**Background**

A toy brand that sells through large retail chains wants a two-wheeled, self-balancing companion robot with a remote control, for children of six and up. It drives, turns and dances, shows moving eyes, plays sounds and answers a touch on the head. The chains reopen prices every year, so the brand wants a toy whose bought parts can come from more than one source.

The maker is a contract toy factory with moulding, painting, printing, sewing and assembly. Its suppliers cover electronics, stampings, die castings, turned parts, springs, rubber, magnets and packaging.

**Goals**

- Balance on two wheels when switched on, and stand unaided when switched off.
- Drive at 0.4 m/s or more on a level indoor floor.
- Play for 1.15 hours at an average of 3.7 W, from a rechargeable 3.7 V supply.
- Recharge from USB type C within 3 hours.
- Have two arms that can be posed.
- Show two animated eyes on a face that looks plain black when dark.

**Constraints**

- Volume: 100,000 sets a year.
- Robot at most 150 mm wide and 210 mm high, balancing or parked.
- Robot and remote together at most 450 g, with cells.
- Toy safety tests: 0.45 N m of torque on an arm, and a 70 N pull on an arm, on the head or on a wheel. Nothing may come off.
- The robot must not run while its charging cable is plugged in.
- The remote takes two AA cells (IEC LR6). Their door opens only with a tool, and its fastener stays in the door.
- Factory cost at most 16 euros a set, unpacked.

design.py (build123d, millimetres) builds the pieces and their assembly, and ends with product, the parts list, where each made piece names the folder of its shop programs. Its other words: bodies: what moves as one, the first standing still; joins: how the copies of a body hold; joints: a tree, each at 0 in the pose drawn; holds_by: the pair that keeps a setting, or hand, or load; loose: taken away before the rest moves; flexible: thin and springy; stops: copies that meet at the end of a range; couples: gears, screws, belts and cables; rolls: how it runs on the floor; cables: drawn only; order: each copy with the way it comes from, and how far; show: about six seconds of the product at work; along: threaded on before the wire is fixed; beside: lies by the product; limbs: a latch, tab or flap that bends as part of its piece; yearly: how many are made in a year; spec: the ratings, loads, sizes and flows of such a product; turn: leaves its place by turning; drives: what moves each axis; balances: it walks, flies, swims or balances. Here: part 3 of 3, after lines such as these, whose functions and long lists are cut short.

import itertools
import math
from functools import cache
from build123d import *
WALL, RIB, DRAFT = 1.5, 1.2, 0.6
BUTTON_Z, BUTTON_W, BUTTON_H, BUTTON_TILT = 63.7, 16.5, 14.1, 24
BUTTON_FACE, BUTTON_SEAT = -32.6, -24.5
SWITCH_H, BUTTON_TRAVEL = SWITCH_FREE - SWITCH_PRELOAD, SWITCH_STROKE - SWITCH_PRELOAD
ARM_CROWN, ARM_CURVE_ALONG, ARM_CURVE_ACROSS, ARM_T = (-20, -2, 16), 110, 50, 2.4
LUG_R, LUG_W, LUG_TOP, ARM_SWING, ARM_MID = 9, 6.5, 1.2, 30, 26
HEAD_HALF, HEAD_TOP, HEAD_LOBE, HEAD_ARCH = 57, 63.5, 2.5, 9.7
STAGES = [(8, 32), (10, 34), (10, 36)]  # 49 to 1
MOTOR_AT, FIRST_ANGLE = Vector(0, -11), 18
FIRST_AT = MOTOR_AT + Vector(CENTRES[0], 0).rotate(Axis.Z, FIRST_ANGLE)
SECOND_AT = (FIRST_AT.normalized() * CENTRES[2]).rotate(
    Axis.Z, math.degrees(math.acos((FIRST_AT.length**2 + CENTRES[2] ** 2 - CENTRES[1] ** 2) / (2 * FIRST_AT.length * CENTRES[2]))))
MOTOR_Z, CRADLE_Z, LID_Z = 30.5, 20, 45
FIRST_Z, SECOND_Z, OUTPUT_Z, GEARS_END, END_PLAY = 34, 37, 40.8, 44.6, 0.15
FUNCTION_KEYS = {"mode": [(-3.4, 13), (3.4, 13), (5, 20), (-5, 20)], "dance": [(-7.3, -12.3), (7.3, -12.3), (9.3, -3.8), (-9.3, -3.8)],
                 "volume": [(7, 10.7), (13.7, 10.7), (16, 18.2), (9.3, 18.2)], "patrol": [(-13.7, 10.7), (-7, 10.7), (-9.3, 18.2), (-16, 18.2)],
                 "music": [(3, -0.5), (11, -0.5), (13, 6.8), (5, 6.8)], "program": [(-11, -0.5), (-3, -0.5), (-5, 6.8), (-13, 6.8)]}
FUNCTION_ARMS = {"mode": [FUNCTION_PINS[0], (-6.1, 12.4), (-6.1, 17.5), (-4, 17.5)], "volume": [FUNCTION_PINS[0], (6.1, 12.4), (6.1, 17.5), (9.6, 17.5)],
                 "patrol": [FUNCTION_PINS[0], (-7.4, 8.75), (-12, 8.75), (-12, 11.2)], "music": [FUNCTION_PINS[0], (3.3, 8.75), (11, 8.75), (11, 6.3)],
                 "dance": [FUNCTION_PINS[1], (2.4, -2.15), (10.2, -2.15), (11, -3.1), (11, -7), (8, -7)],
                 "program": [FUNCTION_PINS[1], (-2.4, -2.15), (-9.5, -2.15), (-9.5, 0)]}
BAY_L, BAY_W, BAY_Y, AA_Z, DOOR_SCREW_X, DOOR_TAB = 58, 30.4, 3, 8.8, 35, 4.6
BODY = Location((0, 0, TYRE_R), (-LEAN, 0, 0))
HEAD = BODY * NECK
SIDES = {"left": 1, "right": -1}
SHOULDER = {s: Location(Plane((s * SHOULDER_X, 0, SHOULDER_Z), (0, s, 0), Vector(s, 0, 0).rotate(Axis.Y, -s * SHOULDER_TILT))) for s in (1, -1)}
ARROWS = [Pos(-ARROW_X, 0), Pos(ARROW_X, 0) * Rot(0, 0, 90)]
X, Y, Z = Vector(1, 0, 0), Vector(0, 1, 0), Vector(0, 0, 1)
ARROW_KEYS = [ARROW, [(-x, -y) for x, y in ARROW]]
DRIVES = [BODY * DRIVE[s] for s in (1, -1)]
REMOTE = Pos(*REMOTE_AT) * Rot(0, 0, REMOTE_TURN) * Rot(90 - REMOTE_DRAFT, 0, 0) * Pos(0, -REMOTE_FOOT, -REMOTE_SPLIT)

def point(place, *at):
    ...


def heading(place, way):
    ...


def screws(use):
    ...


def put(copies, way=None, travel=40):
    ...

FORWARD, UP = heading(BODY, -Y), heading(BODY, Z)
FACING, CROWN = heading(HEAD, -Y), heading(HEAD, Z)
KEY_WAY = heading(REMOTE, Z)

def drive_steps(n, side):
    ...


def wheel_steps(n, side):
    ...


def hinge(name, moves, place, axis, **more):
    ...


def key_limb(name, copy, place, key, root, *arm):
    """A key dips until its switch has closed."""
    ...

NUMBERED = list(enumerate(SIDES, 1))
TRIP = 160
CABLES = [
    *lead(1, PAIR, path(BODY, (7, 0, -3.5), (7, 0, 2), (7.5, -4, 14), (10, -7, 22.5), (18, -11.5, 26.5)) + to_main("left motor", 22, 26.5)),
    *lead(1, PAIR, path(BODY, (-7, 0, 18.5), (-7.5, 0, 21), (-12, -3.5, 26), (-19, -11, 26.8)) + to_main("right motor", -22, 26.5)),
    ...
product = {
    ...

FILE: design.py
    "joints": [
        *[hinge(f"{side} {name}", f"{side} {name}", DRIVES[n - 1] * Pos(at + Z * z), X) for n, side in NUMBERED
          for name, at, z in (("wheel", Vector(), LID_Z + 3), ("second gear", SECOND_AT, SECOND_Z + 3), ("first gear", FIRST_AT, FIRST_Z + 3), ("rotor", MOTOR_AT, MOTOR_Z))],
        *[hinge(f"{side} shoulder", f"{side} arm", BODY * SHOULDER[s], heading(BODY * SHOULDER[s], Z * s), range=[ARM_MID - ARM_SWING, ARM_MID + ARM_SWING],
                holds_by=[f"Friction ring-{n}", "Chest panel-1"]) for n, (side, s) in enumerate(SIDES.items(), 1)],
        {"name": "button", "type": "slide", "on": "body", "moves": "button", "at": list(point(BODY, 0, BUTTON_SEAT, BUTTON_Z)), "axis": list(-FORWARD),
         "range": [0, BUTTON_TRAVEL], "holds_by": ["Switch plunger-1", "Tact switch-1"]},
        {"name": "remote", "type": "slide", "on": "body", "moves": "remote", "at": list(REMOTE.position), "axis": [0, 1, 0], "range": [0, TRIP], "loose": True},
    ],
    "stops": [*[{"joint": f"{side} shoulder", "at": ARM_MID + k * ARM_SWING, "between": [f"{side.title()} arm-1", "Chest panel-1"]} for side in SIDES for k in (-1, 1)],
              {"joint": "button", "at": 0, "between": ["Power button-1", "Chest panel-1"]}, {"joint": "button", "at": BUTTON_TRAVEL, "between": ["Switch plunger-1", "Tact switch-1"]}],
    "limbs": [*[key_limb(name, f"Arrow keys-{k // 2 + 1}", ARROWS[k // 2], ARROW_KEYS[k % 2], (0, 0)) for k, name in enumerate(("forward", "back", "turn left", "turn right"))],
              *[key_limb(name, "Function keys-1", Pos(), key, *FUNCTION_ARMS[name][-3:]) for name, key in FUNCTION_KEYS.items()]],
    "couples": [{"follows": f"{side} {small}", "drive": f"{side} {large}", "ratio": -stage[1] / stage[0], "between": [f"{a}-{n}", f"{b}-{n}"]} for n, side in NUMBERED
                for small, large, a, b, stage in (("second gear", "wheel", "Second gear", "Output gear", STAGES[2]), ("first gear", "second gear", "First gear", "Second gear", STAGES[1]),
                                                  ("rotor", "first gear", "Pinion", "First gear", STAGES[0]))],
    # Behind 1 ohm of bridge, shunt and fuse the motor stalls at 0.72 A. Through three greased stages of 90% each it then gives 0.062 N m, and 159 rpm without load
    "drives": [{"joint": f"{side} wheel", "by": [f"Motor-{n}", f"Motor shaft-{n}"], "rated": 0.025, "peak": 0.06, "speed": 780} for n, side in NUMBERED],
    "balances": True,  # switched on, it backs up, swings off its skid and stands upright
    "rolls": {"along": [0, -1, 0], "wheels": [["left wheel", "Tyre-1"], ["right wheel", "Tyre-2"]]},
    "beside": ["Remote back-1"],
    "cables": CABLES,
    "order": [
        *drive_steps(1, "left"), *drive_steps(2, "right"),
        {"group": "face", "steps": [
            put("Visor rim-1"), put("Baffle-1", FACING, 20), put("Visor-1", FACING, 20), put("Eye lens-1", -FACING), put("Eye board-1", -FACING, 45), put(screws("eye"), -FACING, 45)]},
        {"group": "crown", "steps": [put("Head upper shell-1"), put("Touch pad-1", -CROWN, 45)]},
        {"group": "head", "steps": [
            put("Head lower shell-1"), put("Neck-1", -CROWN, 20), put(screws("neck"), CROWN), put("@face", CROWN, 45), put("@crown", CROWN, 45), put(screws("head"), -CROWN, 50)]},
        {"group": "switch", "steps": [put("Switch board-1"), put(["Tact switch-1", "Switch plunger-1"], FORWARD, 10)]},
        {"group": "front", "steps": [
            put("Chest panel-1"), put("Power button-1", -FORWARD), put("@switch", -FORWARD), put(screws("switch"), -FORWARD), put("Front shell-1", -UP, 60), put(screws("chest"), -FORWARD, 50)]},
        {"group": "cell", "steps": [put("Lithium cell-1"), put("Cell foam-1", -FORWARD, 10)]},
        *[{"group": f"{side} arm", "steps": [put(f"{side.title()} arm-1"), put(f"Friction ring-{n}", heading(BODY * SHOULDER[SIDES[side]], -Z), 12)]} for n, side in NUMBERED],
        {"group": "keypad", "steps": [put("Remote top-1"), put(["Arrow keys-1", "Arrow keys-2", "Function keys-1"], -KEY_WAY, 20), put("Remote board-1", -KEY_WAY, 20)]},
        {"group": "remote", "steps": [
            put("Remote back-1"), put(["Plus contact-1", "Minus contact-1", "Bridge contact-1"], -KEY_WAY, 20), put("@keypad", KEY_WAY, 20), put(screws("remote"), -KEY_WAY, 30),
            put(["AA cell-1", "AA cell-2"], -KEY_WAY, 20),
            {**put("Battery door-1", heading(REMOTE, X.rotate(Axis.Y, 20)), 30), "turn": {"at": list(point(REMOTE, -BAY_L / 2, BAY_Y, 0)), "axis": list(heading(REMOTE, Y)), "angle": 20}},
            put("Door screw-1", -KEY_WAY, 20)]},
        put("Rear shell-1"), put("Skid-1", -FORWARD, 25), put(screws("skid"), FORWARD, 60), put("Back panel-1", UP), put(screws("back"), FORWARD, 50),
        put("Speaker-1", FORWARD, 70), put("Charging board-1", FORWARD, 60), put(screws("charge"), FORWARD, 60), put("@cell", FORWARD, 60),
        put("Drive frame-1", FORWARD, 50), put(screws("frame"), FORWARD, 55), put("@left drive", FORWARD, 50), put("@right drive", FORWARD, 50), put(screws("ear"), FORWARD, 40),
        put(["Encoder board-1", "Encoder board-2"], FORWARD, 50), put("Drive cover-1", FORWARD, 30), put(screws("cover"), FORWARD, 35),
        put("Main board-1", FORWARD, 20), put(screws("main"), FORWARD, 20),
        put("@left arm", FORWARD, 50), put("@right arm", FORWARD, 50), {"put": ["@head"], "path": [list(FACING * 20), list(UP * 30)]},
        {"put": ["@front"], "path": [list(FACING * 18), list(FORWARD * 50)]}, put(screws("body"), -FORWARD, 70),
        *wheel_steps(1, "left"), *wheel_steps(2, "right"), put("@remote", Z),
    ],
    "show": [
        {"light": True, "seconds": 0.5}, {"move": {"roll": TRIP, "remote": TRIP}, "seconds": 1.5},
        {"move": {"left shoulder": 50, "right shoulder": 50}, "seconds": 0.8}, {"move": {"roll": 0, "remote": 0}, "seconds": 1.5},
        {"move": {"left shoulder": 0, "right shoulder": 0}, "seconds": 0.9},
    ],
    "spec": {"grams": 377, "size": [None, None, 181], "volts": 3.7, "watts": 3.7, "run_hours": 1.15,
             # The torque and tension tests for toys, on an arm and on the head
             "loads": [{"joint": "left shoulder", "newton_metres": 0.45},
                       {"on": "Left arm-1", "newtons": 70, "way": list(heading(BODY * SHOULDER[1], Z)), "at": list(point(BODY * SHOULDER[1], 0, 0, ARM_CROWN[2] - ARM_T))},
                       {"on": "Head upper shell-1", "newtons": 70, "way": list(CROWN), "at": list(point(HEAD, 0, 0, HEAD_TOP - WALL))}]},
}
